Drink shops and small caterers want to close takeaway cups with printed film instead of loose lids.
We need a semi-automatic counter-top cup sealing machine. It welds roll film to the rim of a filled plastic cup and cuts the lid out, while the operator only loads and removes cups.

1. Volume: 2,000 machines a year.
2. Space: at most 400 mm wide, 400 mm deep when closed and 650 mm high, over everything that sticks out or turns except the mains lead. At most 25 kg with a roll fitted.
3. Cups: rims of 95 mm and 90 mm, 1.5 to 2.5 mm thick; bodies up to 85 mm and 81 mm across below those rims; 60 to 150 mm tall; up to 0.7 kg filled. One machine takes both rims.
4. Film: 130 mm wide on 3 inch (76.2 mm) cores, rolls up to 145 mm across, prints repeating about every 120 mm with a mark at one edge. The print must land over the cup.
5. Pace: feeding, sealing and cutting within 5 s; 300 cups an hour.
6. Seal: at least 250 N on any of these rims, temperature adjustable up to 220 °C, ready within 10 minutes of switching on, lid cut right through.
7. Handling: cups are set down and picked up in front of the machine, raised at least 20 mm out of their seat for gripping. Hand force at most 30 N.
8. Supply: 230 V, 50 Hz, at most 400 W, through a standard C13 lead.
9. Safety: bringing the cup out stops all powered motion, even if the controller fails. Overheating has a second, independent cut-off. Metal that a fault could make live is earthed.
10. Surroundings: indoors, 5 to 40 °C, with sugary spills. Surfaces around the cup can be washed.
11. Maker: a light-machinery firm with its own assembly and a wide circle of suppliers for castings, mouldings, machining, sheet metal, wire, surface treatment, electronics and catalogue parts.

**Design reasoning**

## What the rim, the film and the counter ask

Three demands shape the press.

- **Seal.** At least 250 N on rims that differ by 1 mm in thickness, so the force must come from something soft.
- **Cut.** The lid is cut in the same stroke. I design the press for 500 N: 318 N from its springs near the end of the cut, plus about 180 N for cutting.
- **Pace.** 300 cups an hour is 12 s each. With 5 s for the machine, 7 s remain for the hands.

## Choosing the layout

| Choice | Option | At the brief's limits | Result |
|---|---|---|---|
| Cup access | Fixed seat, head lifts clear | A 150 mm cup needs 150 mm of lift, not 28: 574 + 122 = 696 mm high | Too tall |
| | Swinging arm | 500 N on a 100 mm arm puts 50 Nm on one pivot | Loses to a seat held on both sides |
| | Sliding tray | Held along both edges | Chosen |
| Reels | Beside the body | 204 + 2 × 145 = 494 mm | Too wide |
| | Above the body | 344 mm over the turning flanges | Chosen |
| Press | Hand lever, 10:1 | 50 N over 280 mm, 300 times an hour | Tiring |
| | Motor and screw | Must reverse; its depth depends on a switch | Loses |
| | Crank | One turn, depth fixed by geometry | Chosen |
| Feed length | Fixed turn of the waste reel | 120 mm on an 84 mm core becomes 207 mm on a 145 mm roll | Fails |
| | Stop at the printed mark | Independent of roll size | Chosen |

## A cup that hangs by its rim

The cup hangs in an aluminium mould screwed to the tray, so the press load never reaches its thin walls. The mould's bore is 88 mm, and an adapter ring brings it to 83 mm. Silicone pads support the rims.

The tray travels 150 mm, which puts the whole mould in front of the panel. Behind it a block slides on two rods, with rollers on ramps in the rails. Going out, the ramps raise the cup shelf by 22 mm. Going in, the shelf sinks so that the rim passes under the film. The shelf is slotted for cup height and is turned over for short cups. The lift block has two pairs of holes for its screws, 18 mm apart, so that the upright and turned-over ranges meet. At 11 mm apart, cups of 105 to 112 mm would rise as little as 14.5 mm.

## One stroke: clamp, weld, cut

The throw is 14 mm, so the head moves 28 mm. A sprung ring lands on the mould at 18 mm and clamps the film. The hot plate lands at 17.7 to 18.7 mm, depending on the rim. The cutter's tips reach the film at 22 mm, when both are down.

The central spring has 4 mm wire, a 26 mm mean diameter and 5.5 coils. Its rate is 70,000 × 4⁴ / (8 × 26³ × 5.5) = 23 N/mm. At the bottom it is compressed 12.5 to 13.5 mm, which gives 290 to 313 N cold.

The cutter is a ring of 60 pointed teeth. Its tips end 6 mm below the mould's face, in a groove 7 mm deep. Its roots, which finish the cut, pass 2.7 mm below the face.

## Getting 500 N from a 6 Nm motor

When the teeth touch the film, the crank's effective arm is 12 mm and the springs push back with 229 N, which takes 2.8 Nm. The other 3.2 Nm gives about 265 N before friction. I estimate 180 N after it.

The rod pushes 36 mm ahead of the front bearing, and the bearings are 17.5 mm apart. The front one carries 500 × 53.5 / 17.5 = 1,530 N and the rear one 1,030 N. To keep this off the gearhead's 10 mm shaft, the crank has its own 6004 and 6904 bearings. The motor shaft floats in the crank with 0.1 mm all round, but its single key still pushes it sideways with 6 Nm / 5.6 mm = 1,070 N. The gearhead's permitted side load must cover that, or a coupling that drives on both sides must replace the key.

The load returns through mould, tray, rails, walls and platform.

## Moving one print

A 30 rpm motor drives the waste reel through 18 and 44 teeth, at 12.3 rpm. On the empty 84 mm core this is 54 mm/s, so 120 mm takes 2.2 s; a fuller reel is quicker. The pull is 0.35 Nm × 44/18 / 42 mm = 20 N on the core, and 12 N on a 145 mm roll. A spring and friction disc brake the supply reel. A squeeze clip on each shaft comes off by hand for a roll change.

The mark may sit anywhere along the print, so its sensor slides 120 mm, a whole repeat, on a grooved bracket beside the wall. A 15 mm slot would suit only marks printed for the machine. The upper film rods stand far enough out for the film to run upright there: 3.5 mm further in, it would lean and wander 2.6 mm within the sensor's 3 mm gap. The sensor's lead needs 100 mm of slack behind the upright; the model draws it without.

## Heat, and stopping

The plate, its clamp and the heater store about 0.23 kJ/K. Heating them by 200 K with 280 W takes 46,000 / 280 = 164 s before losses. A thermostat controls the plate, and a 300 °C manual-reset cut-out on it backs that up. The tray switch is to work a relay in series with both motors, independent of the controller. Relays and controller go on the relay board, which is drawn without them.

## Pieces and how they are made

| Pieces | Material | Process | What it asks of the shape |
|---|---|---|---|
| Walls, platform, covers | DC01, 3 mm (covers 1.5 and 1.2) | Laser, fold, powder coat | Bend reliefs, masked earth points |
| Upright | S355, 3 mm | Same | Reamed seats for shafts and film motor |
| Tray, shelf | Stainless 304 | Laser, fold, polish | Rounded corners |
| Mould, hot plate | 6061 | Turn, mill, tap | Round outlines |
| Head block, pressure and adapter rings | 6061 | Turn; drill and tap all but the adapter | Round outlines |
| Cutter | Stainless 420 | Laser, roll, weld, mill, harden, grind | Bore ground last |
| Bearing housing, tee block, sensor bracket | 6061 | Saw, mill | Housing's seats stepped from one side |
| Crank | 11SMnPb30 | Turn, mill, broach, grind | Keyway open at its end |
| Connecting rod | S235 | Laser, ream, zinc | Flat |
| Guide rods; bushes | Stainless 303; phosphor bronze | Turn; grind the rods | Bar stock, thread reliefs |
| Rails, reel gear | Acetal | Injection mould | Draft, cored walls |
| Reel flanges, gear guard; knob | ABS; PC-ABS V0 | Injection mould | Draft, no undercuts |
| Lift block, film rollers | Acetal | Saw, drill | One section throughout |
| Springs, clips | Stainless 301 | Coil, bend | Round wire |

Two thousand pairs of rails a year justify a mould, because each rail combines a groove, a ramp, ribs and bosses.

Bought in are both gear motors, bearings, heater, thermostat, cut-out, thermocouple, switches, mark sensor, inlet, lamps and fasteners.

## Building from the press outwards

1. Build the hot plate, join it to the head block and cutter, then add the ring, tee block, rod and guide rods.
2. Fit crank, bearings, housing, motor and guide bushes to the platform, then slide the head in from below and pin the rod.
3. Fit film motor, gear guard and reel shafts to the upright.
4. Bolt rails and feet to the walls. Join the left wall, insert the tray, then close with the right wall.
5. Add stops, ball plungers and film rods, wire up, close the covers, and load the reels last.

## Check against the brief

The model that follows still lacks the slack in the sensor's lead, the stronger spring called for in 6, and the guard, the earths and the stop circuit called for in 9; all of them must be made before its release.

1. **Volume:** the processes suit 2,000 a year; not costed.
2. **Space and mass:** met, 344 × 346 × 574 mm with the reels at their widest and highest, within 400 × 400 × 650 mm, and 21.9 kg of 25 kg with a roll.
3. **Cups:** both rims met: openings of 86 and 83 mm pass the 85 and 81 mm bodies. Heights are met from 60 to 150 mm: the cups end 24 to 114 mm up, and the shelf reaches from 3 to 133 mm. At 0.7 kg the shelf is stressed to 7 N × 49 mm / 24 mm³ = 14 MPa, met against the 210 MPa of 304.
4. **Film:** sizes met, drawn with 130 mm film on a 76.2 mm core and a 146 mm roll. The sensor's 120 mm of travel covers the 120 mm repeat, so the print can be set over the cup wherever its mark is; where it then lands is to be tested.
5. **Pace:** met by sum, 2.2 + 2.0 = 4.2 s plus a short take-up of slack film. The plate presses for 0.7 to 0.8 s of the turn; if the weld needs longer, the pause and that take-up must fit in the 0.8 s left. The 300 cups an hour also depend on the operator, to be tested.
6. **Seal:** force not surely met. The spring gives 290 N cold, but as hot as the plate its steel is some 8% softer, which leaves 267 N, and 1 mm lost to tolerance or to give in pads and tray leaves 246 N of the 250 N. It must be made stronger, and the motor's sum redone. The dial reaches 250 °C. Warm-up, the weld and a clean cut are to be tested.
7. **Handling:** a 22 mm lift, met if the shelf is set within 2 mm of the hanging cup. Every height can be set so: upright, the shelf reaches 67.5 mm above the counter, and turned over it starts at 68 mm, so a cup that falls between the two still rises 22 − 0.5 = 21.5 mm. Hand force is estimated at 27 N without the guard called for in 9, whose weight adds to it, so it is to be tested with the guard on.
8. **Supply:** met, 340 W of 400 W through a C14 inlet: heater 280 W, film motor 6 W, 5 V supply 3 W, and 51 W for the 25 W press motor.
9. **Safety:** the cut-out is provided, to be tested. The stop is missed: its relay is planned, but the circuit is not yet designed. It must be designed to ISO 13849-1, which decides whether one switch and one relay are enough. Frame, covers, head and hot plate are earthed; the tray runs in plastic and carries no mains. The metal bodies of film motor, thermostat and lamps sit on paint without an earth lead: each needs a lead or a toothed washer. The glued fascia has no earth lead of its own, so its bond through the panel screws is to be tested; they have toothed lock washers, as plain ones would sit on the paint. The 27 mm gap between front bar and mould admits a finger, and an empty mould lets a hand reach the hot plate from below, so guarding is missed and needs its own assessment, film windows included. The tray must carry a light upright guard that closes the whole front below the panel when pushed in, shaped so that the cup can still be gripped and the screws of adapter and shelf reached. Its height, its gaps to panel and walls, the openings for the tools and its weight have to be worked out, with only 30 − 27 = 3 N of hand force to spare.
10. **Surroundings:** to be tested with syrup, and at 5 and 40 °C. Tray and shelf are stainless. The mould is washed in place or unscrewed, and its groove collects spills. At 40 °C the rails outgrow the walls by 0.4 mm between their end screws, which their screw holes take up.
11. **Maker:** its suppliers cover every process in the table but the cutter's hardening, for which one must be found.

Other trade-offs I accept, and points still open:

- Changing the cutter means taking the head out from below.
- The relay circuit is still to be designed, with snubbers or a test of contact life.
- The motor shaft may use about 0.09 of its 0.1 mm float, to be checked on the first motors.

design.py (build123d, millimetres) builds the pieces and their assembly, and ends with product, the parts list, where each made piece names the folder of its shop programs. Its other words: bodies: what moves as one, the first standing still; joins: how the copies of a body hold; joints: a tree, each at 0 in the pose drawn; stops: copies that meet at the end of a range; loops: pins that close a linkage; couples: gears, screws, belts and cables; followers: pushed along until they touch; springs: their two ends; cables: drawn only; order: each copy with the way it comes from, and how far; show: about six seconds of the product at work; carries: the load of its use; yearly: how many are made in a year; spec: the ratings, loads, sizes and flows of such a product. Part 1 of 3:

FILE: design.py
"""Semi-automatic cup sealer: hand tray, motor film feed, crank press with a heated head."""
from math import acos, atan2, cos, degrees, radians, sin, sqrt, tan

from build123d import *


UP, DOWN, FRONT, BACK, LEFT, RIGHT = (0, 0, 1), (0, 0, -1), (0, -1, 0), (0, 1, 0), (-1, 0, 0), (1, 0, 0)
SIDES, CUT, ON_BASE = (-1, 1), Mode.SUBTRACT, (Align.CENTER, Align.CENTER, Align.MIN)
PITCH = {3: 0.5, 4: 0.7, 5: 0.8, 6: 1, 8: 1.25, 12: 1.75, 16: 2}
CLEAR = {3: 3.4, 4: 4.5, 5: 5.5, 6: 6.6}
DRAFT, RELIEF, END_THREAD = 0.5, 3, 10  # draft of mouldings, width of thread reliefs, thread in the ends of rods

# Frame
PLATE, BEND, SKIN, TAB = 3, 2, 1.5, 22
CORNER = PLATE + BEND
HALF, FOOT_H, BODY_TOP, TOWER_TOP = 102, 42, 364, 502
DEPTH, UPRIGHT_Y, REAR_T = 315, 170, 1.2
INNER, UPRIGHT_BACK, LID_Z = HALF - PLATE, UPRIGHT_Y + PLATE, BODY_TOP - SKIN
FOOT_X, FOOT_YS, FOOT_SEAT, FOOT_ROUND = 87.5, (18, 295), 10, 4
BAR_D, BAR_Y, BAR_Z = 9, 8, 204
TOP_SCREWS, LIP_SCREW = ((81, 20), (64, 50)), (62, 156)
UPRIGHT_SCREWS, EAR_H = ((185, 230), (185, 320)), 28
PLATFORM_SCREWS = ((127, 282), (127, 340))
REAR_SCREW_X, REAR_SCREW_ZS = 87, (70, 275, 480)
HARNESS_X, HARNESS_Z, GROMMET_D, SENSOR_GROMMET_D = 70, 310, 18, 8
SENSOR_HOLE = (86, 377)

# Front panel
FASCIA_T, APRON_Z = 1, 234.5
PANEL_BACK = FASCIA_T + SKIN
PANEL_SCREW_X, PANEL_SCREW_Z = 88, 269
LAMP_XS, LAMP_Z = (-65, -15.5), 312.5
ROCKER_X, ROCKER_Z, ROCKER_W, ROCKER_H = -39.5, 287, 26, 11
DIAL_X, DIAL_Z, DIAL_SWEEP, DIAL_SET, TICKS, TICK_R = 45.5, 307, 270, 180, 50, 18.5
KNOB_D, KNOB_H, KNOB_GAP, CAP_D, CAP_T = 35, 19, 1.5, 18, 0.5
KNOB_SET, KNOB_FLAT = 11, 1.6  # set screw under the knob

# Tray, mould and cup lift
HEAD_Y, TRAY_Z, TRAY_HALF = 85, 154, 90.6
TRAY_TOP, TRAY_MID = TRAY_Z + PLATE, TRAY_Z + PLATE / 2
TRAY_BACK, TRAVEL = 258, 150
RAIL_T, RAIL_TOP, GROOVE = 18, 168, 10
RAIL_X, RAIL_BOTTOM = INNER - RAIL_T, 49
RAIL_BACK, RAIL_RIBS = 290, range(20, 261, 40)
RAIL_SCREWS = ((20, 141), (86, 146.5), (220, 135))
STOP_AT = (TRAY_BACK + 2.5, TRAY_MID)  # a screw across each groove stops the tray going in
CATCH_X, CATCH_Y = 76, RAIL_SCREWS[1][0] + (8 + 8.5) / 2 + TRAVEL  # coming out, two screw heads meet the middle rail nuts
DETENT_Y, BALL_D, BALL_OUT, BALL_STROKE, NOTCH, NOTCH_ANGLE = 240, 3.5, 0.9, 1, 1.2, 25  # M6 ball plungers
DETENT_AT, DETENT_X = (DETENT_Y, TRAY_MID), TRAY_HALF + 0.2
BALL_X = DETENT_X + BALL_D / 2 - BALL_OUT
MOULD_D = 120
MOULD_H, MOULD_BORE, MOULD_LEDGE, LEDGE_H, ADAPTER_BORE, MOULD_LOCK_Z = 15, 88, 86, 2, 83, 5  # seats for 95 and 90 mm cup rims
PAD_D, PAD_T, GUTTER_D, GUTTER_DEPTH, MOULD_SCREW_R = 96, 2, 104, 7, 56
MOULD_THREAD, SHELF_THREAD = 8, 12
SEAL_Z, ADAPTER_D, ADAPTER_H = TRAY_TOP + MOULD_H, MOULD_BORE - 0.15, MOULD_H - LEDGE_H - PAD_T
ROD_D, LIFT_ROD_X, LIFT_ROD_Y, LIFT_ROD_L, LIFT_CLIP = 8, 43, 145, 133, 3
BLOCK_W, BLOCK_D, BLOCK_H, BLOCK_Y, BLOCK_Z, BLOCK_BORE = 112, 30, 35, 135, 45.5, 8.3  # acetal grows with warmth
AXLE_Y, AXLE_Z, AXLE_HALF = 158, 69, 90.5
LIFT, RAMP_YS, TRACK_ROOF = 22, (11, 50), 106
WHEEL_D, WHEEL_W, WHEEL_HUB_D, WHEEL_L, RUN_BORE = 16, 9, 12, 14.5, 8.1
SHELF_W, SHELF_Z, SHELF_SCREW_X, SHELF_SCREW_ZS = 89, 48, 35, (58, 76)
SHELF_TOP, SHELF_SLOT = 111, 47
CLIP_GROOVE_D, CLIP_GROOVE_W = 6, 0.75  # DIN 6799 size 6

# Sealing head
RING_Z, RING_H, RING_BORE, RING_BOLT_R, RING_BOLT_ANGLES = 190, 12, 102, 55.5, (49, 131, 229, 311)
RING_BOLT_L, BOLT_BORE, SHOE_BOLT_L, SHOE_BOLT_X, SHOE_BOLT_BORE, LOCK_T = 45, 6.2, 40, 22, 8.2, 1.8
HEAD_TOP = RING_Z + RING_H + RING_BOLT_L
HEAD_D, HEAD_T, SPIGOT_D, HEAD_H, POCKET_D, POCKET_DEPTH = 124, 8, 98.8, 17, 31, 14
SHOE_D, SHOE_H, SHOE_RELIEF_D, SHOE_RELIEF, SHOE_SEAT = 96, 13, 82, 1, 7
SHOE_TOP = HEAD_TOP - SHOE_BOLT_L - LOCK_T
CUTTER_BORE, CUTTER_D, CUTTER_H, CUTTER_SCREW_ANGLES, CUTTER_SCREW_DROP, CUTTER_THREAD = 99, 100.4, 45, (30, 150, 270), 4.5, 7
CUTTER_TEETH, TOOTH_H, GULLET_SLOPE, GULLET_V = 60, 3.3, 50, 60  # sloping vees bevel every flank to an edge on the bore
HEATER_R, HEATER_D, HEATER_GAP, HEATER_PIN, WELL_D, WELL_DEPTH = 37, 8, 36, 10, 10, 8.5  # tubular element in a groove
CLAMP_D, CLAMP_BORE, CLAMP_SCREW_R, CLAMP_SCREW_ANGLES = 94, 66, 28, (25, 135, 245)
LEAD_R, LEAD_ANGLE, LEAD_D, MAST_TOP, TIE_Z, TIE_ANGLE, LEAD_CLIP = 35.5, -45, 22, 296, 287, 144, (74, 328)
PROBE_R, PROBE_ANGLE, CUTOUT_ANGLE, HEAD_EARTH = 24.5, 280, 80, (10, -42)
RING_SPRING = dict(wire=0.9, outer=9, active_coils=11, free_length=47, fitted_length=RING_BOLT_L - HEAD_T)
SEAL_SPRING = dict(wire=4, outer=30, active_coils=5.5, free_length=49,
                   fitted_length=round(HEAD_TOP - HEAD_H + POCKET_DEPTH - SHOE_TOP + SHOE_SEAT, 1))

# Press drive
DECK_Z, WEB_Y, MOTOR_Z, MOTOR_OFFSET, MOTOR_BOLT = 258, 112, 313, 15, 33.2  # 80 mm gearhead, four M5 on a 94 circle
MOTOR_W, MOTOR_BOSS, MOTOR_SHAFT, KEY_W, KEY_L, KEY_SEAT = 80, 34, 10, 3, 20, 1.8  # DIN 6885 key
CRANK_Z, THROW, CRANK_D, CRANK_L, CAM_FLAT, CRANK_THREAD = MOTOR_Z + MOTOR_OFFSET, 14, 44, 20, 2, 13
CRANK_BORE, CRANK_MOUTH, MOUTH_DEPTH, KEYWAY, KEYWAY_W = MOTOR_SHAFT + 0.2, 15, 29, 6.5, KEY_W + 0.05  # the motor's shaft floats in it and carries torque only
JOURNAL_D, JOURNAL_L, COLLAR_D, CIRCLIP_D, CIRCLIP_W = 20, 31, 25, 19, 1.3  # DIN 471
FRONT_D, FRONT_W, REAR_D, REAR_W, SPACER_L = 42, 12, 37, 9, 7  # bearings 6004, fixed, and 6904, floating
HOUSING_L, PILOT_L = 35, 4
HOUSING_SEATS = ((MOTOR_BOSS, HOUSING_L), (REAR_D, HOUSING_L - PILOT_L), (FRONT_D, FRONT_W))  # H7, bored in line to these depths from the front
LINK_L, LINK_T, EYE_D, LINK_BORE, PIN_BORE, PIN_D, PIN_L = 80, 6, 18, 10, 8, 7.95, 24
CRANK_Y, WRIST_Z = HEAD_Y + LINK_T / 2 + 0.5, CRANK_Z + THROW - LINK_L
COLLAR_L, BEARING_SPAN = WEB_Y + PLATE - CRANK_Y - CRANK_L, FRONT_W + SPACER_L + REAR_W
TEE_L, TEE_W, TEE_BASE, TEE_H, FORK_GAP, FORK_W, TEE_SCREW_Y = 24, 56, 5, 24, 6.6, 18.6, 21.5
GUIDE_X, GUIDE_D, GUIDE_L, GUIDE_THREAD, GUIDE_NECK, TOMMY_D, TOMMY_Z = 42, 9.85, 62, 13, 6.2, 3, 4.5  # play for the warm head
BUSH_BORE, BUSH_L, BUSH_FLATS, BUSH_COLLAR, BUSH_THREAD, BUSH_SEAT = 10, 25, 22, 3, 16, 17
BUSH_PILOT_D, BUSH_PILOT = BUSH_SEAT - 0.08, 2.5

# Film system
REEL_X, REEL_Z, FRONT_LOBES, REAR_LOBES = 87, 489, (80, -2.5), (76, -7.5)
SHAFT_D, SHAFT_FRONT, SHAFT_L, SHAFT_THREAD = 12, -24, 206, 22
FILM_W, FILM_T, CORE_BORE, CORE_D, ROLL_D = 130, 0.1, 76.2, 84, 146  # 130 mm film on a 3 inch core
LOBE_R, LOBE_D, LOBE_HOLE, SCOOP_R, FLANGE_T, HUB_H, HUB_BORE = 58, 54, 28, 80, 3, 12, 12.3  # the two reels' lobes pass 4 apart
MODULE, GEAR_TEETH, PINION_TEETH, GEAR_W, BACKLASH, PEG_R, PEG_D, PEG_ANGLES = 1, 44, 18, 8, 0.15, 15, 6, (30, 150, 270)
PINION_W, PINION_L, PINION_HUB_D, PINION_BORE, PINION_SET = 7.5, 14.5, 14, 7, 3.5
GUARD_H, GUARD_GAP, GUARD_WALL, GUARD_BOSS_D, GUARD_SCREW_R = 14, 1.5, 2.5, 7, 28.5
GEAR_CENTRES, GEAR_SEAT = MODULE * (GEAR_TEETH + PINION_TEETH) / 2, 12.1  # reamed seats of the reel shafts and the film motor's boss
DRUM_BORE, DOG_D, DOG_L, DOG_Z, DOG_ANGLE, DOG_NOTCH, RIB_BITE = 77, 4, 8, 7, 30, 7, 0.2
DISC_D, DISC_T, WASHER_T = 47, 2, 1.5
FILM_PLAY = 1.5  # each side of the web on the waste reel
GEAR_BACK = UPRIGHT_Y - 6 - WASHER_T  # behind it a thin nut and a washer
FILM_BACK = GEAR_BACK - GEAR_W - FLANGE_T - FILM_PLAY
FILM_FRONT, DRUM_L = FILM_BACK - FILM_W, FILM_W + 2 * FILM_PLAY
REEL_BACK, REEL_FRONT = {-1: FILM_BACK + FILM_PLAY, 1: FILM_BACK}, {-1: FILM_FRONT - FILM_PLAY, 1: FILM_FRONT}
REEL_SPRING = dict(wire=1.2, outer=16, active_coils=5, free_length=29, fitted_length=22)
SPRING_Y = {s: REEL_FRONT[s] - FLANGE_T - DISC_T - WASHER_T for s in SIDES}
CLIP_Y = {s: SPRING_Y[s] - REEL_SPRING["fitted_length"] - WASHER_T for s in SIDES}
CLIP_WIRE, CLIP_R, CLIP_PITCH, CLIP_WRAP, CLIP_BEND, CLIP_LEG, CLIP_TAIL = 1.6, 6.6, 1.7, 787, 3.2, 24, 6
CLIP_ANGLES = (-1, 16)
FILM_ROD_L, TOP_ROD, ROLLER_AT, INNER_ROD = 152, (119.5, 354.5), (115, 192), (66.5, 187.5)  # the film runs upright between rod and roller
ROLLER_D, ROLLER_BORE, ROLLER_L = 17, 8.3, 151
BRACKET_T, BRACKET_SCREW, MOUNT_T = 2, (40, 192.5), 4
SENSOR_Z, SENSOR_Y, SENSOR_SEAT, SENSOR_SCREWS = 340, 15, 8.5, ((-5, -4), (-5, 4))
SENSOR_SLIDE, SENSOR_T, SENSOR_LIP, SENSOR_MOUNTS = 120, 7, 2.5, (245, 325)  # drawn at the top of its slide
MESH_ANGLE = REAR_LOBES[0] - 16 * 360 / GEAR_TEETH

# Electrics
BOARD_W, BOARD_H, BOARD_T, BOARD_Y, BOARD_Z, BOARD_POST = 100, 70, 1.6, 245, 425, 10
BOARD_HOLES = [(x, y) for x in (-45, 45) for y in (-30, 30)]
BOARD_PLUGS = dict(mains=(-33, -28, 7.62), feed=(0, -28, 7.62), press=(22, -28, 7.62),  # first pin and pitch
                   tray=(-14, 28, 2.5), home=(-4, 28, 2.5), sensor=(18, 28, 2.5))
INLET_X, INLET_Z, EARTH_Y, EARTH_Z, COVER_EARTH, REAR_EARTH = 20, 410, 285, 360, (80, 340), (45, 370)
SUPPLY_AT = (-30.38, -16)  # first pin of the 5 V module
SWITCH_T, SWITCH_HOLES, SWITCH_TAGS = 10.3, ((-3.7, -2.8), (18.5, -13.1)), (2.5, 12.5)  # V-size microswitch, from its plunger
SWITCH_GAP, SWITCH_SET, SWITCH_SLOTS = 0.9, 1.5, ((-3.5, -22), (17, -22))  # pressed 0.7 past its click, and set by slots
LEVER_PIVOT, LEVER_REACH, LEVER_ROLLER_D = (17, 1.5), 6, 4.8


def polar(r, angle):
    return r * cos(radians(angle)), r * sin(radians(angle))


def lean(angle):
    """A direction in the plane of the front, counted from the right."""
    return Vector(cos(radians(angle)), 0, sin(radians(angle)))


def facing(point, way, across=None):
    """A place whose z axis points the given way."""
    return Plane(point, x_dir=across, z_dir=way).location


def on(place, *point):
    return (place * Pos(*point)).position


PINION_AT = Vector(-REEL_X, UPRIGHT_BACK, REEL_Z) + lean(MESH_ANGLE) * GEAR_CENTRES
GUARD = facing((-REEL_X, UPRIGHT_Y, REEL_Z), FRONT, lean(MESH_ANGLE))
GUARD_SCREWS = [polar(GUARD_SCREW_R, s * 45) for s in SIDES]
FILM_MOTOR = facing(PINION_AT, FRONT, lean(MESH_ANGLE))
FILM_MOTOR_EARS = [(14, -28.5), (14, 28.5)]
PRESS_MOTOR = facing((0, WEB_Y + PLATE + HOUSING_L, MOTOR_Z), FRONT, RIGHT)
KEY = Pos(MOTOR_SHAFT / 2 - KEY_SEAT + KEY_W / 2, 0, 19)
MOTOR_BOLTS = [(x * MOTOR_BOLT, y * MOTOR_BOLT) for x in SIDES for y in SIDES]
HOME_SWITCH = facing((CAM_FLAT - CRANK_D / 2 - LEVER_ROLLER_D / 2 - LEVER_REACH, WEB_Y - MOUNT_T - SWITCH_T / 2, CRANK_Z), RIGHT, DOWN)
TRAY_SWITCH = facing((RAIL_X - MOUNT_T - SWITCH_T / 2, TRAY_BACK + SWITCH_GAP, TRAY_MID), FRONT, DOWN)
SWITCH_PLATES = [switch * facing((0, SWITCH_T / 2, 0), FRONT, RIGHT) for switch in (HOME_SWITCH, TRAY_SWITCH)]
HOME_SCREWS = [(p.X, p.Z) for p in (on(SWITCH_PLATES[0], *slot) for slot in SWITCH_SLOTS)]
TRAY_SWITCH_SCREWS = [(p.Y, p.Z) for p in (on(SWITCH_PLATES[1], *slot) for slot in SWITCH_SLOTS)]
BOARD = facing((HALF - BOARD_POST, BOARD_Y, BOARD_Z), LEFT, FRONT)
BOARD_POSTS = [(BOARD_Y - x, BOARD_Z + y) for x, y in BOARD_HOLES]
RING_BOLTS = [polar(RING_BOLT_R, a) for a in RING_BOLT_ANGLES]
MOULD_SCREWS = [polar(MOULD_SCREW_R, a) for a in (45, 135, 225, 315)]
SHOE_BOLTS = [(s * SHOE_BOLT_X, 0) for s in SIDES]
HEATER_SCREWS = [polar(CLAMP_SCREW_R, a) for a in CLAMP_SCREW_ANGLES]
HEATER_ENDS = [polar(HEATER_R, LEAD_ANGLE + s * HEATER_GAP / 2) for s in SIDES]
HEATER_SECTION, LEAD_AT = Plane.XZ.rotated((0, 0, LEAD_ANGLE + HEATER_GAP / 2)), polar(LEAD_R, LEAD_ANGLE)
TEE_SCREWS = [(0, s * TEE_SCREW_Y) for s in SIDES]
HEAD_THREADS = ((8, [(s * GUIDE_X, 0) for s in SIDES]), (5, TEE_SCREWS), (4, [HEAD_EARTH]))
HEAD_HOLES = ((BOLT_BORE, RING_BOLTS), (SHOE_BOLT_BORE, SHOE_BOLTS), (LEAD_D, [LEAD_AT]))
SHOE_THREADS = ((6, SHOE_BOLTS), (5, [LEAD_AT]), (4, [*HEATER_SCREWS, polar(PROBE_R, PROBE_ANGLE), polar(PROBE_R, CUTOUT_ANGLE)]))


# Features that many pieces share
def rect(u0, u1, v0, v1, r=0, mode=Mode.ADD):
    with Locations(((u0 + u1) / 2, (v0 + v1) / 2)):
        RectangleRounded(u1 - u0, v1 - v0, r, mode=mode) if r else Rectangle(u1 - u0, v1 - v0, mode=mode)


def circles(d, points, mode=CUT):
    with Locations(*points):
        Circle(d / 2, mode=mode)


def disc(d, z0, z1, at=(0, 0), mode=Mode.ADD):
    with Locations((*at, z0)):
        Cylinder(d / 2, z1 - z0, align=ON_BASE, mode=mode)


def block(x0, x1, y0, y1, z0, z1, mode=Mode.ADD):
    with Locations((x0, y0, z0)):
        Box(x1 - x0, y1 - y0, z1 - z0, align=Align.MIN, mode=mode)


def turned(*points):
    """Revolves an outline of (radius, z) about the z axis."""
    with BuildSketch(Plane.XZ) as section:
        Polygon(*points, align=None)
    revolve(section.sketch, Axis.Z)


def drill(d, depth, way, points, tip=False):
    with Locations(*[facing(p, way) for p in points]):
        Cylinder(d / 2, depth, align=ON_BASE, mode=CUT)
    if tip:
        with Locations(*[facing(p, way) * Pos(0, 0, depth) for p in points]):
            Cone(d / 2, 0, 0.3 * d, align=ON_BASE, mode=CUT)


def cored(d, depth, way, points):
    """A moulded hole that opens out from its diameter by the draft."""
    with Locations(*[facing(p, way) for p in points]):
        Cone(d / 2, d / 2 + depth * tan(radians(DRAFT + 0.1)), depth, align=ON_BASE, mode=CUT)


def tap(d, depth, way, points):
    """A blind thread, drilled three pitches deeper."""
    drill(d, depth, way, points)
    drill(round(d - PITCH[d] + 0.01, 1), depth + 3 * PITCH[d], way, points, tip=True)


def flange(at, out, up, width, height, t=PLATE, r=BEND, corner=3):
    """A square bend that starts at a point of the sheet's inner face, and its leg to an outside height."""
    with BuildPart() as leg:
        with BuildSketch(Plane(at, x_dir=out, z_dir=Vector(out).cross(Vector(up)))):
            circles(2 * (r + t), [(0, r)], Mode.ADD)
            circles(2 * r, [(0, r)])
            rect(0, r + t, -t, r, mode=Mode.INTERSECT)
            rect(r, r + t, r, height - t)
        extrude(amount=width / 2, both=True)
        if corner:
            fillet(leg.edges().filter_by(Axis(at, out)).group_by(Axis(at, up))[-1], corner)
    add(leg.part)


def bar(d, length, edge=0.5):
    turned((0, 0), (d / 2 - edge, 0), (d / 2, edge), (d / 2, length - edge), (d / 2 - edge, length), (0, length))


def clip_groove(z):
    with Locations((0, 0, z)):
        add(make_tube(12, CLIP_GROOVE_D, CLIP_GROOVE_W), mode=CUT)


def make_tube(d, bore, length):
    with BuildPart() as p:
        disc(d, 0, length)
        disc(bore, 0, length, mode=CUT)
    return p.part

def teeth(count):
    """Involute spur teeth, the first on the x axis."""
    pitch_r = MODULE * count / 2
    base, root, tip = pitch_r * cos(radians(20)), pitch_r - 1.25 * MODULE, pitch_r + MODULE
    involute = lambda r: degrees(tan(acos(min(1, base / r))) - acos(min(1, base / r)))
    half = lambda r: 90 / count - degrees(BACKLASH / 2 / pitch_r) + involute(pitch_r) - involute(r)
    with BuildLine() as outline:
        for a in (k * 360 / count for k in range(count)):
            for s in SIDES:
                ThreePointArc(*[polar(r, a + s * half(r)) for r in (root, pitch_r, tip)])
            Line(polar(tip, a - half(tip)), polar(tip, a + half(tip)))
            Line(polar(root, a + half(root)), polar(root, a + 360 / count - half(root)))
    make_face(outline.edges())

# Frame
def wall(board_side):
    bottom, back, tab_z = FOOT_H + CORNER, DEPTH - CORNER, LID_Z - CORNER
    with BuildPart() as p:
        with BuildSketch(Plane.YZ.offset(INNER)) as face:
            rect(0, back, bottom, BODY_TOP)
            rect(UPRIGHT_BACK, back, bottom, TOWER_TOP - REAR_T)
            fillet(face.vertices().group_by(Axis.X)[0].sort_by(Axis.Y)[-1], 3)
            rect(10, 60, tab_z, BODY_TOP, mode=CUT)
            for y in (7, 60):  # bend reliefs
                rect(y, y + PLATE, tab_z - 3, BODY_TOP + 2, 1.4, CUT)
            rect(UPRIGHT_Y - 0.5, UPRIGHT_BACK, TOP_ROD[1] + 11.5 - EAR_H, BODY_TOP, mode=CUT)  # slots for the upright's ears
            rect(UPRIGHT_Y - 0.5, UPRIGHT_BACK + 0.5, ROLLER_AT[1] - 9, ROLLER_AT[1] - 8 + EAR_H, mode=CUT)
            rect(FILM_FRONT - 6, FILM_BACK + 6, 174, 192, 4, CUT)  # film window
            circles(CLEAR[4], [(BAR_Y, BAR_Z)])
            circles(CLEAR[5], RAIL_SCREWS + UPRIGHT_SCREWS + PLATFORM_SCREWS)
            circles(5, [STOP_AT])
            circles(6, [DETENT_AT])
            if board_side:
                circles(4.2, BOARD_POSTS)
                circles(4, [(EARTH_Y, EARTH_Z)])
                circles(CLEAR[3], [(SENSOR_Y + 5, z) for z in SENSOR_MOUNTS])
        extrude(amount=PLATE)
        flange((INNER, (back - 5) / 2, bottom), DOWN, LEFT, back - 5, HALF - RAIL_X, corner=2)
        flange((INNER, back, 275), BACK, LEFT, 444, TAB)
        flange((INNER, 35, tab_z), UP, LEFT, 50, 45)
        drill(5, PLATE, UP, [(FOOT_X, y, FOOT_H) for y in FOOT_YS])
        drill(3, PLATE, FRONT, [(REAR_SCREW_X, DEPTH, z) for z in REAR_SCREW_ZS])
        drill(3, PLATE, DOWN, [(x, y, LID_Z) for x, y in TOP_SCREWS])
    return p.part


def make_right_wall():
    return wall(True)


def make_left_wall():
    return mirror(wall(False), Plane.YZ)


def make_upright():
    edge, (top_x, top_z), (low_x, low_z) = INNER - 2 * PLATE, TOP_ROD, ROLLER_AT
    with BuildPart() as p:
        with BuildSketch(Plane.XZ.offset(-UPRIGHT_BACK)):
            rect(-edge, edge, RAIL_TOP + 1, top_z)
            rect(1 - RAIL_X, RAIL_X - 1, TRAY_TOP + 2, low_z, 3)
            rect(-HALF, HALF, top_z - 5, TOWER_TOP, 2)
            rect(-top_x - 7, top_x + 7, top_z + 12 - EAR_H, top_z + 12, 3)
            rect(-low_x - 8, low_x + 8, low_z - 8.5, low_z - 8.5 + EAR_H, 4)
            rect(-42, 42, MOTOR_Z - 42, MOTOR_Z + 42, 3, CUT)  # window for the press motor
            for s in SIDES:
                circles(CLEAR[4], [(s * top_x, top_z), (s * low_x, low_z)])
                circles(10, [(s * INNER_ROD[0], INNER_ROD[1])])
                circles(3, [(s * BRACKET_SCREW[0], BRACKET_SCREW[1])])
                circles(GEAR_SEAT, [(s * REEL_X, REEL_Z)])
                circles(GROMMET_D, [(s * HARNESS_X, HARNESS_Z)])
            circles(SENSOR_GROMMET_D, [SENSOR_HOLE])
            circles(3.2, [(80, 189.5), (80, 204)])  # for a cable tie
            circles(GEAR_SEAT, [(PINION_AT.X, PINION_AT.Z)])
        extrude(amount=PLATE)
        drill(3, PLATE, FRONT, [on(FILM_MOTOR, *ear) for ear in FILM_MOTOR_EARS])
        drill(CLEAR[3], PLATE, BACK, [on(GUARD, *point) for point in GUARD_SCREWS])
        for s in SIDES:
            flange((s * edge, UPRIGHT_BACK, 275), (s, 0, 0), BACK, 118, TAB + 2, r=PLATE)
            drill(5, PLATE, (-s, 0, 0), [(s * INNER, y, z) for y, z in UPRIGHT_SCREWS])
    return p.part


def make_platform():
    edge, low, high, nose = INNER - CORNER, DECK_Z + CORNER, LID_Z - CORNER, PANEL_BACK + CORNER
    with BuildPart() as p:
        with BuildSketch(Plane.XZ.offset(-WEB_Y - PLATE)):
            rect(-edge, edge, low, high)
            circles(FRONT_D - 4, [(0, CRANK_Z)])  # its rim holds the front bearing in
            circles(CLEAR[5], [(x, MOTOR_Z + z) for x, z in MOTOR_BOLTS])
            circles(GROMMET_D, [(s * HARNESS_X, HARNESS_Z) for s in SIDES])
            circles(3, [*HOME_SCREWS, LEAD_CLIP])
        extrude(amount=PLATE)
        flange((0, WEB_Y, low), DOWN, FRONT, 2 * edge, WEB_Y + PLATE - nose, corner=0)
        flange((0, nose, DECK_Z + PLATE), FRONT, UP, 2 * edge, 20)
        flange((0, WEB_Y + PLATE, high), UP, BACK, 144, UPRIGHT_Y - WEB_Y - 4)
        with BuildSketch(Plane.XY.offset(DECK_Z)):
            rect(-15, 15, HEAD_Y - 14, HEAD_Y + 14, 3)
            circles(BUSH_SEAT, [(s * GUIDE_X, HEAD_Y) for s in SIDES], Mode.ADD)
            circles(6, [(x, HEAD_Y + y) for x, y in SHOE_BOLTS], Mode.ADD)  # for a key to the plate bolts
            circles(LEAD_D, [(LEAD_AT[0], HEAD_Y + LEAD_AT[1])], Mode.ADD)
        extrude(amount=PLATE, mode=CUT)
        for s in SIDES:
            flange((s * edge, WEB_Y + PLATE, 311), (s, 0, 0), BACK, 80, TAB + 2)
            drill(5, PLATE, (-s, 0, 0), [(s * INNER, y, z) for y, z in PLATFORM_SCREWS])
            drill(3, PLATE, DOWN, [(s * LIP_SCREW[0], LIP_SCREW[1], LID_Z)])
            drill(3, PLATE, BACK, [(s * PANEL_SCREW_X, PANEL_BACK, PANEL_SCREW_Z)])
    return p.part


def panel_holes(play=0):
    circles(CLEAR[3] + 0.6, [(s * PANEL_SCREW_X, PANEL_SCREW_Z) for s in SIDES])
    circles(8.2, [(x, LAMP_Z) for x in LAMP_XS])
    circles(10.2, [(DIAL_X, DIAL_Z)])
    with Locations((ROCKER_X, ROCKER_Z)):
        Rectangle(ROCKER_W + play, ROCKER_H + play, mode=CUT)


def make_front_cover():
    half, low, high = INNER - 0.4, APRON_Z + 2 * SKIN, BODY_TOP - 2 * SKIN
    with BuildPart() as p:
        with BuildSketch(Plane.XZ.offset(-PANEL_BACK)):
            rect(-half, half, low, high)
            panel_holes()
            circles(4, [COVER_EARTH])  # earth stud under the fascia
        extrude(amount=SKIN)
        flange((0, PANEL_BACK, high), UP, BACK, 2 * half, UPRIGHT_Y - FASCIA_T - 0.4, SKIN, SKIN, 1)
        flange((0, PANEL_BACK, low), DOWN, BACK, 2 * half, 12, SKIN, SKIN)  # return under the apron
        drill(CLEAR[3], SKIN, DOWN, [(s * x, y, BODY_TOP) for s in SIDES for x, y in (*TOP_SCREWS, LIP_SCREW)])
    return p.part


def make_rear_cover():
    low, high = FOOT_H + 2 * REAR_T, TOWER_TOP - 2 * REAR_T
    with BuildPart() as p:
        with BuildSketch(Plane.XZ.offset(-DEPTH - REAR_T)):
            rect(-HALF, HALF, low, high)
            circles(CLEAR[3] + 0.4, [(s * REAR_SCREW_X, z) for s in SIDES for z in REAR_SCREW_ZS])
            rect(INLET_X - 14, INLET_X + 14, INLET_Z - 16, INLET_Z + 16, 1, CUT)  # fused C14 inlet
            circles(CLEAR[3], [(INLET_X + s * 18, INLET_Z) for s in SIDES])
            circles(4, [REAR_EARTH])
            with Locations((0, MOTOR_Z), (0, 468)), GridLocations(12, 0, 9, 1):  # vents
                SlotOverall(36, 4, rotation=90, mode=CUT)
        extrude(amount=REAR_T)
        flange((0, DEPTH, high), UP, FRONT, 2 * HALF, DEPTH + REAR_T - UPRIGHT_BACK - 0.4, REAR_T, REAR_T, 1)
        flange((0, DEPTH, low), DOWN, FRONT, 2 * RAIL_X - 1, 135, REAR_T, REAR_T)
    return p.part


def tick(k):
    """Angle and length of a tick of the dial: one every 5 C, a long one every 50."""
    return -90 - k * DIAL_SWEEP / TICKS, 2 if k % 10 else 5


def make_fascia():
    with BuildPart() as p:
        with BuildSketch(Plane.XZ):
            rect(1 - INNER, INNER - 1, PANEL_SCREW_Z - 4.5, BODY_TOP - 3.5, 1)
            panel_holes(1.2)
        extrude(amount=-FASCIA_T)
        with BuildSketch(Plane.XZ):
            for angle, length in map(tick, range(TICKS + 1)):
                with Locations(Pos(DIAL_X, DIAL_Z) * Rot(Z=angle)):
                    rect(TICK_R, TICK_R + length, -0.15, 0.15)
        extrude(amount=-0.3, mode=CUT)
    return p.part


def make_knob(tapped=True):
    r = KNOB_D / 2
    with BuildPart() as p:
        turned((r, 0), (r - 0.1, 2.5), (12.3, 6.5), (11.7, KNOB_H - 1), (10.7, KNOB_H), (CAP_D / 2 + 0.2, KNOB_H),
               (CAP_D / 2 + 0.1, KNOB_H - CAP_T), (0, KNOB_H - CAP_T), (0, 5.5), (5.6, 5.5), (5.8, KNOB_H - 2.5),
               (9.8, KNOB_H - 2.5), (10.3, 5.3), (r - 2, 1.3), (r - 1.9, 0))
        fillet(p.edges().filter_by(GeomType.CIRCLE).filter_by_position(Axis.Z, KNOB_H - 2.6, KNOB_H - 2.4), 0.8)
        with BuildSketch(Plane.XY.offset(2.5)):  # pointer
            Polygon((-1.8, 11.5), (1.8, 11.5), (0, r - 0.5), align=None)
            circles(23, [(0, 0)])
        extrude(amount=4.2, taper=1)
        with BuildSketch(Plane.XY.offset(5.5)):  # for a 6 mm thermostat shaft with a flat
            Circle(3.2)
            rect(-4, 4, -4, -KNOB_FLAT - 0.2, mode=CUT)
        extrude(amount=KNOB_H - 8, taper=DRAFT + 0.1, mode=CUT)
        if tapped:
            drill(3, r, BACK, [(0, -r, KNOB_SET)])
    return p.part


def make_knob_cap():
    with BuildPart() as p:
        disc(CAP_D, 0, CAP_T)
    return p.part


def make_front_bar():
    with BuildPart() as p:
        bar(BAR_D, 2 * INNER)
        tap(4, END_THREAD, UP, [(0, 0, 0)])
        tap(4, END_THREAD, DOWN, [(0, 0, 2 * INNER)])
    return p.part


def make_foot():
    seat = FOOT_H - FOOT_SEAT
    with BuildPart() as p:
        with BuildSketch(Plane.XZ):
            with BuildLine():
                ThreePointArc((17.5, FOOT_ROUND), (12.9, 23), (10, FOOT_H))
                Polyline((10, FOOT_H), (2.6, FOOT_H), (2.6, seat), (5.3, seat), (11, 0), (17.5 - FOOT_ROUND, 0))
                RadiusArc((17.5 - FOOT_ROUND, 0), (17.5, FOOT_ROUND), -FOOT_ROUND)
            make_face()
        revolve(axis=Axis.Z)
    return p.part


# Tray and cup lift
def tracks(margin):
    """The tray's groove and the ramp of the cup lift, at their mouths."""
    slack, floor = margin + (GROOVE - 0.5) * tan(radians(DRAFT)), AXLE_Z - WHEEL_D / 2
    rect(-10, TRAY_BACK + 7 + margin, TRAY_Z - slack, TRAY_TOP + 0.3 + slack)
    with BuildSketch(mode=Mode.PRIVATE) as ramp:
        end = AXLE_Y + WHEEL_D
        Polygon((-30, floor + LIFT), (RAMP_YS[0], floor + LIFT), (RAMP_YS[1], floor), (end, floor), (end, TRACK_ROOF), (-30, TRACK_ROOF), align=None)
        fillet(ramp.vertices(), 8.5)
        offset(amount=slack)
    add(ramp.sketch)


def make_right_rail():
    skin, wall_side, inside = 3, Plane.YZ.offset(INNER), Plane.YZ.offset(RAIL_X)
    with BuildPart() as p:
        with BuildSketch(wall_side):
            rect(0, RAIL_BACK, RAIL_BOTTOM, RAIL_TOP, 1)
        body = extrude(amount=-RAIL_T, taper=DRAFT)
        with BuildSketch(wall_side):  # cored out between ribs and bosses
            rect(skin, RAIL_BACK - skin, RAIL_BOTTOM + skin, RAIL_TOP - skin)
            for y in RAIL_RIBS:
                rect(y - 1, y + 1, RAIL_BOTTOM, RAIL_TOP, mode=CUT)
            circles(11, [*RAIL_SCREWS, STOP_AT, DETENT_AT])
            circles(7, TRAY_SWITCH_SCREWS)
        extrude(amount=skin - RAIL_T, taper=DRAFT, mode=CUT)
        with BuildSketch(inside):
            tracks(skin)
        extrude(amount=GROOVE + skin, taper=DRAFT)
        add(body, mode=Mode.INTERSECT)
        with BuildSketch(inside):
            tracks(0)
        extrude(amount=GROOVE, taper=DRAFT, mode=CUT)
        cored(CLEAR[5], RAIL_T, RIGHT, [(RAIL_X, y, z) for y, z in RAIL_SCREWS])
        cored(2.2, RAIL_T, RIGHT, [(RAIL_X, y, z) for y, z in TRAY_SWITCH_SCREWS])
        cored(CLEAR[5], RAIL_T, LEFT, [(INNER, *STOP_AT)])
        cored(CLEAR[6], RAIL_T, LEFT, [(INNER, *DETENT_AT)])
        fillet(p.faces().filter_by(Plane.YZ).filter_by_position(Axis.X, RAIL_X + skin - 0.1, RAIL_X + skin + 0.1).edges(), 0.8)
    return p.part


def make_left_rail():
    return mirror(make_right_rail(), Plane.YZ)


def make_tray():
    root, slope = TRAY_HALF - NOTCH, radians(NOTCH_ANGLE)
    notch_y, half = DETENT_Y - (BALL_X - root - BALL_D / 2 / cos(slope)) / tan(slope), NOTCH / tan(slope)
    with BuildPart() as p:
        with BuildSketch(Plane.XY.offset(TRAY_Z)):
            rect(-TRAY_HALF, TRAY_HALF, -2, TRAY_BACK, 3)
            rect(-58, 58, -9, 0)
            for s in SIDES:  # the balls bear on the notches' rear flanks and draw the tray against its stops
                Polygon((s * root, notch_y), (s * TRAY_HALF, notch_y - s * half), (s * TRAY_HALF, notch_y + s * half), align=None, mode=CUT)
                circles(5, [(s * CATCH_X, CATCH_Y)])
            circles(MOULD_BORE + 2, [(0, HEAD_Y)])
            circles(CLEAR[4], [(x, HEAD_Y + y) for x, y in MOULD_SCREWS] + [(s * LIFT_ROD_X, LIFT_ROD_Y) for s in SIDES])
        extrude(amount=PLATE)
        flange((0, -9, TRAY_Z), FRONT, DOWN, 116, 18, r=PLATE, corner=5)
    return p.part


def make_cup_mould():
    r, top = MOULD_D / 2, MOULD_H
    with BuildPart() as p:
        turned((MOULD_LEDGE / 2, 0), (r - 0.5, 0), (r, 0.5), (r, top - 0.5), (r - 0.5, top), (GUTTER_D / 2, top),
               (GUTTER_D / 2, top - GUTTER_DEPTH), (PAD_D / 2, top - GUTTER_DEPTH), (PAD_D / 2, top - PAD_T),
               (MOULD_BORE / 2, top - PAD_T), (MOULD_BORE / 2, LEDGE_H), (MOULD_LEDGE / 2, LEDGE_H))
        tap(4, MOULD_THREAD, UP, [(x, y, 0) for x, y in MOULD_SCREWS])
        drill(4, r - MOULD_BORE / 2 + 1, BACK, [(0, -r, MOULD_LOCK_Z)])
    return p.part


def make_adapter_ring():
    r, bore = ADAPTER_D / 2, ADAPTER_BORE / 2
    with BuildPart() as p:
        turned((bore, 0), (r - 0.5, 0), (r, 0.5), (r, ADAPTER_H), (bore, ADAPTER_H))
    return p.part


def make_rim_pad():
    return make_tube(PAD_D, MOULD_BORE, PAD_T)


def make_adapter_pad():
    return make_tube(ADAPTER_D, ADAPTER_BORE, PAD_T)


def make_lift_rod():
    with BuildPart() as p:
        bar(ROD_D, LIFT_ROD_L)
        clip_groove(LIFT_CLIP)
        tap(4, END_THREAD, DOWN, [(0, 0, LIFT_ROD_L)])
    return p.part


def make_lift_block():
    with BuildPart() as p:
        block(-BLOCK_W / 2, BLOCK_W / 2, 0, BLOCK_D, 0, BLOCK_H)
        drill(BLOCK_BORE, BLOCK_H, UP, [(s * LIFT_ROD_X, LIFT_ROD_Y - BLOCK_Y, 0) for s in SIDES])
        drill(RUN_BORE, BLOCK_W, RIGHT, [(-BLOCK_W / 2, AXLE_Y - BLOCK_Y, AXLE_Z - BLOCK_Z)])
        tap(4, SHELF_THREAD, BACK, [(s * SHELF_SCREW_X, 0, z - BLOCK_Z) for s in SIDES for z in SHELF_SCREW_ZS])
    return p.part


def make_lift_axle():
    with BuildPart() as p:
        bar(ROD_D, 2 * AXLE_HALF)
        clip_groove(WHEEL_L)
        clip_groove(2 * AXLE_HALF - WHEEL_L - CLIP_GROOVE_W)
    return p.part


def make_lift_roller():
    r, hub, bore = WHEEL_D / 2, WHEEL_HUB_D / 2, RUN_BORE / 2
    with BuildPart() as p:
        turned((bore, 0), (r, 0), (r, WHEEL_W - 0.5), (r - 0.5, WHEEL_W), (hub, WHEEL_W), (hub, WHEEL_L - 0.5),
               (hub - 0.5, WHEEL_L), (bore, WHEEL_L))
    return p.part


def make_cup_shelf():
    low = SHELF_Z + 2 * SKIN
    with BuildPart() as p:
        with BuildSketch(Plane.XZ.offset(-BLOCK_Y)) as face:
            rect(-SHELF_W / 2, SHELF_W / 2, low, SHELF_TOP)
            with Locations(*[(s * SHELF_SCREW_X, SHELF_SCREW_ZS[0] + SHELF_SLOT / 2) for s in SIDES]):
                SlotCenterToCenter(SHELF_SLOT, CLEAR[4], rotation=90, mode=CUT)
            with Locations((0, SHELF_TOP)):
                SlotOverall(71, 17, rotation=90, mode=CUT)
            fillet(face.vertices().group_by(Axis.Y)[-1], 4)
        extrude(amount=SKIN)
        flange((0, BLOCK_Y - SKIN, low), DOWN, FRONT, SHELF_W, 80, SKIN, SKIN, 2)
        with BuildSketch(Plane.XY.offset(SHELF_Z)):  # drain slot
            rect(-4.5, 4.5, 88, 126, 2)
        extrude(amount=SKIN, mode=CUT)
    return p.part

# Press drive
def make_crank():
    r, collar, journal, end = CRANK_D / 2, COLLAR_D / 2, JOURNAL_D / 2, -COLLAR_L - JOURNAL_L
    with BuildPart() as p:
        turned((0, end), (journal - 0.5, end), (journal, end + 0.5), (journal, -COLLAR_L), (collar, -COLLAR_L), (collar, 0),
               (r - 0.5, 0), (r, 0.5), (r, CRANK_L - 0.5), (r - 0.5, CRANK_L), (0, CRANK_L))
        with Locations((0, 0, -COLLAR_L - BEARING_SPAN - CIRCLIP_W)):
            add(make_tube(COLLAR_D, CIRCLIP_D, CIRCLIP_W), mode=CUT)
        disc(CRANK_BORE, end, CRANK_L, mode=CUT)
        disc(CRANK_MOUTH, CRANK_L - MOUTH_DEPTH, CRANK_L, mode=CUT)
        block(0, KEYWAY, -KEYWAY_W / 2, KEYWAY_W / 2, end, 0, CUT)
        block(-CRANK_D, CAM_FLAT - r, -CRANK_D, CRANK_D, 0, CRANK_L, CUT)  # cam flat for the home switch
        tap(6, CRANK_THREAD, DOWN, [(0, THROW, CRANK_L)])
    return p.part


def make_bearing_housing():  # between the platform and the press motor
    with BuildPart() as p:
        Box(MOTOR_W, MOTOR_W, HOUSING_L, align=ON_BASE)
        for d, depth in HOUSING_SEATS:
            drill(d, depth, DOWN, [(0, MOTOR_OFFSET, HOUSING_L)])
        drill(CLEAR[5], HOUSING_L, UP, [(x, y, 0) for x, y in MOTOR_BOLTS])
    return p.part


def make_connecting_rod():
    with BuildPart() as p:
        with BuildSketch():
            with Locations((0, LINK_L / 2)):
                SlotCenterToCenter(LINK_L, EYE_D, rotation=90)
            circles(LINK_BORE, [(0, 0), (0, LINK_L)])
        extrude(amount=LINK_T)
    return p.part


def make_tee_block():
    with BuildPart() as p:
        with BuildSketch(Plane.YZ):
            rect(-TEE_W / 2, TEE_W / 2, 0, TEE_BASE)
            rect(-FORK_W / 2, FORK_W / 2, 0, TEE_H)
            rect(-FORK_GAP / 2, FORK_GAP / 2, TEE_BASE, TEE_H, mode=CUT)
        extrude(amount=TEE_L / 2, both=True)
        drill(PIN_BORE, FORK_W, BACK, [(0, -FORK_W / 2, WRIST_Z - HEAD_TOP)])
        drill(CLEAR[5], TEE_BASE, UP, [(x, y, 0) for x, y in TEE_SCREWS])
    return p.part


PIN_GROOVE = (PIN_L - FORK_W) / 2 - CLIP_GROOVE_W - 0.05


def make_wrist_pin():
    with BuildPart() as p:
        bar(PIN_D, PIN_L)
        clip_groove(PIN_GROOVE)
        clip_groove(PIN_L - PIN_GROOVE - CLIP_GROOVE_W)
    return p.part


def make_guide_rod():
    r = GUIDE_D / 2
    with BuildPart() as p:
        turned((0, -GUIDE_THREAD), (3, -GUIDE_THREAD), (4, 1 - GUIDE_THREAD), (4, -RELIEF), (GUIDE_NECK / 2, -RELIEF),
               (GUIDE_NECK / 2, 0), (r, 0), (r, GUIDE_L - 1), (r - 1, GUIDE_L), (0, GUIDE_L))
        drill(TOMMY_D, GUIDE_D, BACK, [(0, -r, TOMMY_Z)])
    return p.part


def make_guide_bush():
    r, pilot, neck = BUSH_THREAD / 2, BUSH_PILOT_D / 2, BUSH_COLLAR + BUSH_PILOT
    with BuildPart() as p:
        with BuildSketch():
            RegularPolygon(BUSH_FLATS / 2, 6, major_radius=False)
        extrude(amount=BUSH_COLLAR)
        turned((0, 0), (pilot, 0), (pilot, neck), (r - 1, neck), (r - 1, neck + RELIEF), (r, neck + RELIEF), (r, BUSH_L - 1),
               (r - 1, BUSH_L), (0, BUSH_L))
        disc(BUSH_BORE, 0, BUSH_L, mode=CUT)
    return p.part


# Sealing head
def make_head_block():
    r, spigot, step = HEAD_D / 2, SPIGOT_D / 2, HEAD_H - HEAD_T
    with BuildPart() as p:
        turned((0, POCKET_DEPTH), (POCKET_D / 2, POCKET_DEPTH), (POCKET_D / 2, 0), (spigot - 0.5, 0), (spigot, 0.5),
               (spigot, step), (r, step), (r, HEAD_H - 0.5), (r - 0.5, HEAD_H), (0, HEAD_H))
        for d, points in HEAD_THREADS + HEAD_HOLES:
            drill(d, HEAD_H, UP, [(x, y, 0) for x, y in points])
        for a in CUTTER_SCREW_ANGLES:
            tap(3, CUTTER_THREAD, (*polar(-1, a), 0), [(*polar(spigot, a), step - CUTTER_SCREW_DROP)])
    return p.part


def make_cutter():
    bore, slope, lean_v = CUTTER_BORE / 2, radians(GULLET_SLOPE), tan(radians(GULLET_V / 2))
    half = 2 * TOOTH_H * lean_v / sqrt(1 - (lean_v * tan(slope)) ** 2)
    with BuildPart() as gullet:
        with BuildSketch(Plane.YZ.offset(bore)):
            Polygon((-half, -TOOTH_H), (half, -TOOTH_H), (0, TOOTH_H), align=None)
        extrude(amount=2, dir=(cos(slope), 0, sin(slope)), both=True)
    with BuildPart() as p:
        add(make_tube(CUTTER_D, CUTTER_BORE, CUTTER_H))
        with PolarLocations(0, CUTTER_TEETH):
            add(gullet.part, mode=CUT)
        for a in CUTTER_SCREW_ANGLES:
            drill(CLEAR[3], 3, (*polar(1, a), 0), [(*polar(bore - 1, a), CUTTER_H - CUTTER_SCREW_DROP)])
    return p.part


def make_pressure_ring():
    r, bore = MOULD_D / 2, RING_BORE / 2
    with BuildPart() as p:
        turned((bore, 0), (r - 1, 0), (r, 1), (r, RING_H), (bore, RING_H))
        drill(5, RING_H, UP, [(x, y, 0) for x, y in RING_BOLTS])
    return p.part


def make_sealing_plate():
    with BuildPart() as p:
        bar(SHOE_D, SHOE_H)
        disc(SHOE_RELIEF_D, 0, SHOE_RELIEF, mode=CUT)
        disc(POCKET_D, SHOE_H - SHOE_SEAT, SHOE_H, mode=CUT)
        with BuildSketch(HEATER_SECTION), Locations((HEATER_R, SHOE_H)):
            SlotOverall(2 * HEATER_D, HEATER_D, rotation=90)
        revolve(axis=Axis.Z, revolution_arc=360 - HEATER_GAP, mode=CUT)
        drill(WELL_D, WELL_DEPTH, DOWN, [(x, y, SHOE_H) for x, y in HEATER_ENDS])
        for d, points in SHOE_THREADS:
            drill(d, SHOE_H, UP, [(x, y, 0) for x, y in points])
    return p.part


def make_heater_clamp():
    with BuildPart() as p:
        with BuildSketch():
            Circle(CLAMP_D / 2)
            Circle(CLAMP_BORE / 2, mode=CUT)
            with Locations(*[Rot(Z=a) for a in CLAMP_SCREW_ANGLES]):
                rect(CLAMP_SCREW_R - 5.5, HEATER_R + 5, -5.5, 5.5, 4)
            circles(CLEAR[4], HEATER_SCREWS)
            with BuildLine(mode=Mode.PRIVATE) as gap:
                CenterArc((0, 0), HEATER_R, LEAD_ANGLE - HEATER_GAP / 2, HEATER_GAP)
            SlotArc(gap.edge(), WELL_D + 2, mode=CUT)
        extrude(amount=PLATE)
    return p.part


def make_spring(sizes):
    return make_tube(sizes["outer"], sizes["outer"] - 2 * sizes["wire"], sizes["fitted_length"])


# Film system
def make_reel_shaft():
    with BuildPart() as p:
        bar(SHAFT_D, SHAFT_L, 1)
    return p.part


def make_flange():
    scoop = LOBE_R / 2 + sqrt((LOBE_D / 2 + SCOOP_R) ** 2 - 0.75 * LOBE_R ** 2)
    lobes, hub = [polar(LOBE_R, a) for a in (0, 120, 240)], CORE_BORE / 2 - 0.8
    with BuildPart() as p:
        with BuildSketch():
            Polygon(*[polar(scoop if k % 2 else LOBE_R, 60 * k) for k in range(6)], align=None)
            circles(2 * SCOOP_R, [polar(scoop, a) for a in (60, 180, 300)])
            circles(LOBE_D, lobes, Mode.ADD)
            circles(LOBE_HOLE, lobes)
        extrude(amount=FLANGE_T)
        fillet(p.edges().group_by(Axis.Z)[0], 0.8)
        with BuildSketch(Plane.XY.offset(FLANGE_T)):  # hub whose six ribs bite into a 3 inch card core, notched for the drum's pins
            Circle(hub)
            Circle(hub - 2, mode=CUT)
            with PolarLocations(0, 6):
                rect(0, hub + 2, -1, 1)
            Circle(CORE_BORE / 2 + RIB_BITE, mode=Mode.INTERSECT)
            Circle(HUB_BORE / 2 + 2.4)
        extrude(amount=HUB_H, taper=DRAFT + 0.3)
        roots = p.edges().filter_by_position(Axis.Z, FLANGE_T - 0.1, FLANGE_T + 0.1)
        fillet([e for e in roots if Vector(e.center().X, e.center().Y).length < hub - 1], 0.8)
        with BuildSketch(Plane.XY.offset(FLANGE_T + HUB_H)), PolarLocations(hub, 6, DOG_ANGLE):
            Rectangle(8, DOG_NOTCH)
        extrude(amount=DOG_Z - DOG_D - HUB_H, taper=1, mode=CUT)
        disc(HUB_BORE, 0, FLANGE_T, mode=CUT)
        cored(HUB_BORE, HUB_H, UP, [(0, 0, FLANGE_T)])
        drill(PEG_D + 0.2, FLANGE_T, UP, [(*polar(PEG_R, a), 0) for a in PEG_ANGLES])
    return p.part


def make_waste_drum():
    with BuildPart() as p:
        add(make_tube(CORE_D, DRUM_BORE, DRUM_L))
        drill(DOG_D, DOG_L, LEFT, [(CORE_D / 2, 0, z) for z in (DOG_Z, DRUM_L - DOG_Z)])
    return p.part


def make_reel_gear():
    with BuildPart() as p:
        with BuildSketch():
            teeth(GEAR_TEETH)
            Circle(HUB_BORE / 2, mode=CUT)
        extrude(amount=GEAR_W)
        with BuildSketch():
            Circle(18.3)
            Circle(8.8, mode=CUT)
        extrude(amount=GEAR_W - 2.5, taper=1, mode=CUT)
        fillet(p.edges().filter_by(Plane.XY).filter_by_position(Axis.Z, GEAR_W - 2.6, GEAR_W - 2.4), 1)
        for a in PEG_ANGLES:
            disc(PEG_D, GEAR_W, GEAR_W + FLANGE_T, polar(PEG_R, a))
        cored(2.3, 2.5 + FLANGE_T, DOWN, [(*polar(PEG_R, a), GEAR_W + FLANGE_T) for a in PEG_ANGLES])
    return p.part


def make_pinion():
    with BuildPart() as p:
        with BuildSketch():
            teeth(PINION_TEETH)
        extrude(amount=PINION_W)
        disc(PINION_HUB_D, PINION_W, PINION_L)
        disc(PINION_BORE, 0, PINION_L, mode=CUT)
        drill(3, PINION_HUB_D / 2, LEFT, [(PINION_HUB_D / 2, 0, PINION_L - PINION_SET)])
    return p.part


def make_gear_guard():
    pockets = [(MODULE * (count + 2) + 2 * GUARD_GAP, x) for count, x in ((GEAR_TEETH, 0), (PINION_TEETH, GEAR_CENTRES))]
    with BuildPart() as p:
        with BuildSketch() as outside:
            for d, x in pockets:
                circles(d + 2 * GUARD_WALL, [(x, 0)], Mode.ADD)
            circles(GUARD_BOSS_D, GUARD_SCREWS, Mode.ADD)
            fillet([v for v in outside.vertices() if abs(v.Y) > 1], 1)
        extrude(amount=GUARD_H, taper=DRAFT + 0.1)
        for d, x in pockets:
            cored(d, GUARD_H, UP, [(x, 0, 0)])
        cored(2.2, GUARD_H, UP, [(x, y, 0) for x, y in GUARD_SCREWS])
    return p.part


def make_friction_disc():
    return make_tube(DISC_D, HUB_BORE, DISC_T)


def make_squeeze_clip():
    rise = CLIP_PITCH * CLIP_WRAP / 360
    with BuildPart() as p:
        with BuildLine():
            coil = Helix(CLIP_PITCH, rise, CLIP_R)
        with BuildSketch(Plane(coil @ 0, z_dir=BACK)):
            Circle(CLIP_WIRE / 2)
        sweep(is_frenet=True)
        for end, angle, s in ((coil @ 0, 0, -1), (coil @ 1, CLIP_WRAP, 1)):  # two finger legs with eyes
            out, side = Vector(polar(1, angle)), Vector(polar(s, angle + 90))
            with BuildLine():
                knee = TangentArc(end, end + (out + side) * CLIP_BEND, tangent=side) @ 1
                tip = Line(knee, knee + out * CLIP_LEG) @ 1
                turn = TangentArc(tip, tip + (0, 0, 2 * CLIP_BEND), tangent=out) @ 1
                Line(turn, turn - out * CLIP_TAIL)
            with BuildSketch(Plane(end, z_dir=side)):
                Circle(CLIP_WIRE / 2)
            sweep()
    return p.part


def make_film_rod():
    with BuildPart() as p:
        bar(ROD_D, FILM_ROD_L)
        tap(4, END_THREAD, UP, [(0, 0, 0)])
        tap(4, END_THREAD, DOWN, [(0, 0, FILM_ROD_L)])
    return p.part


def make_film_roller():
    return make_tube(ROLLER_D, ROLLER_BORE, ROLLER_L)
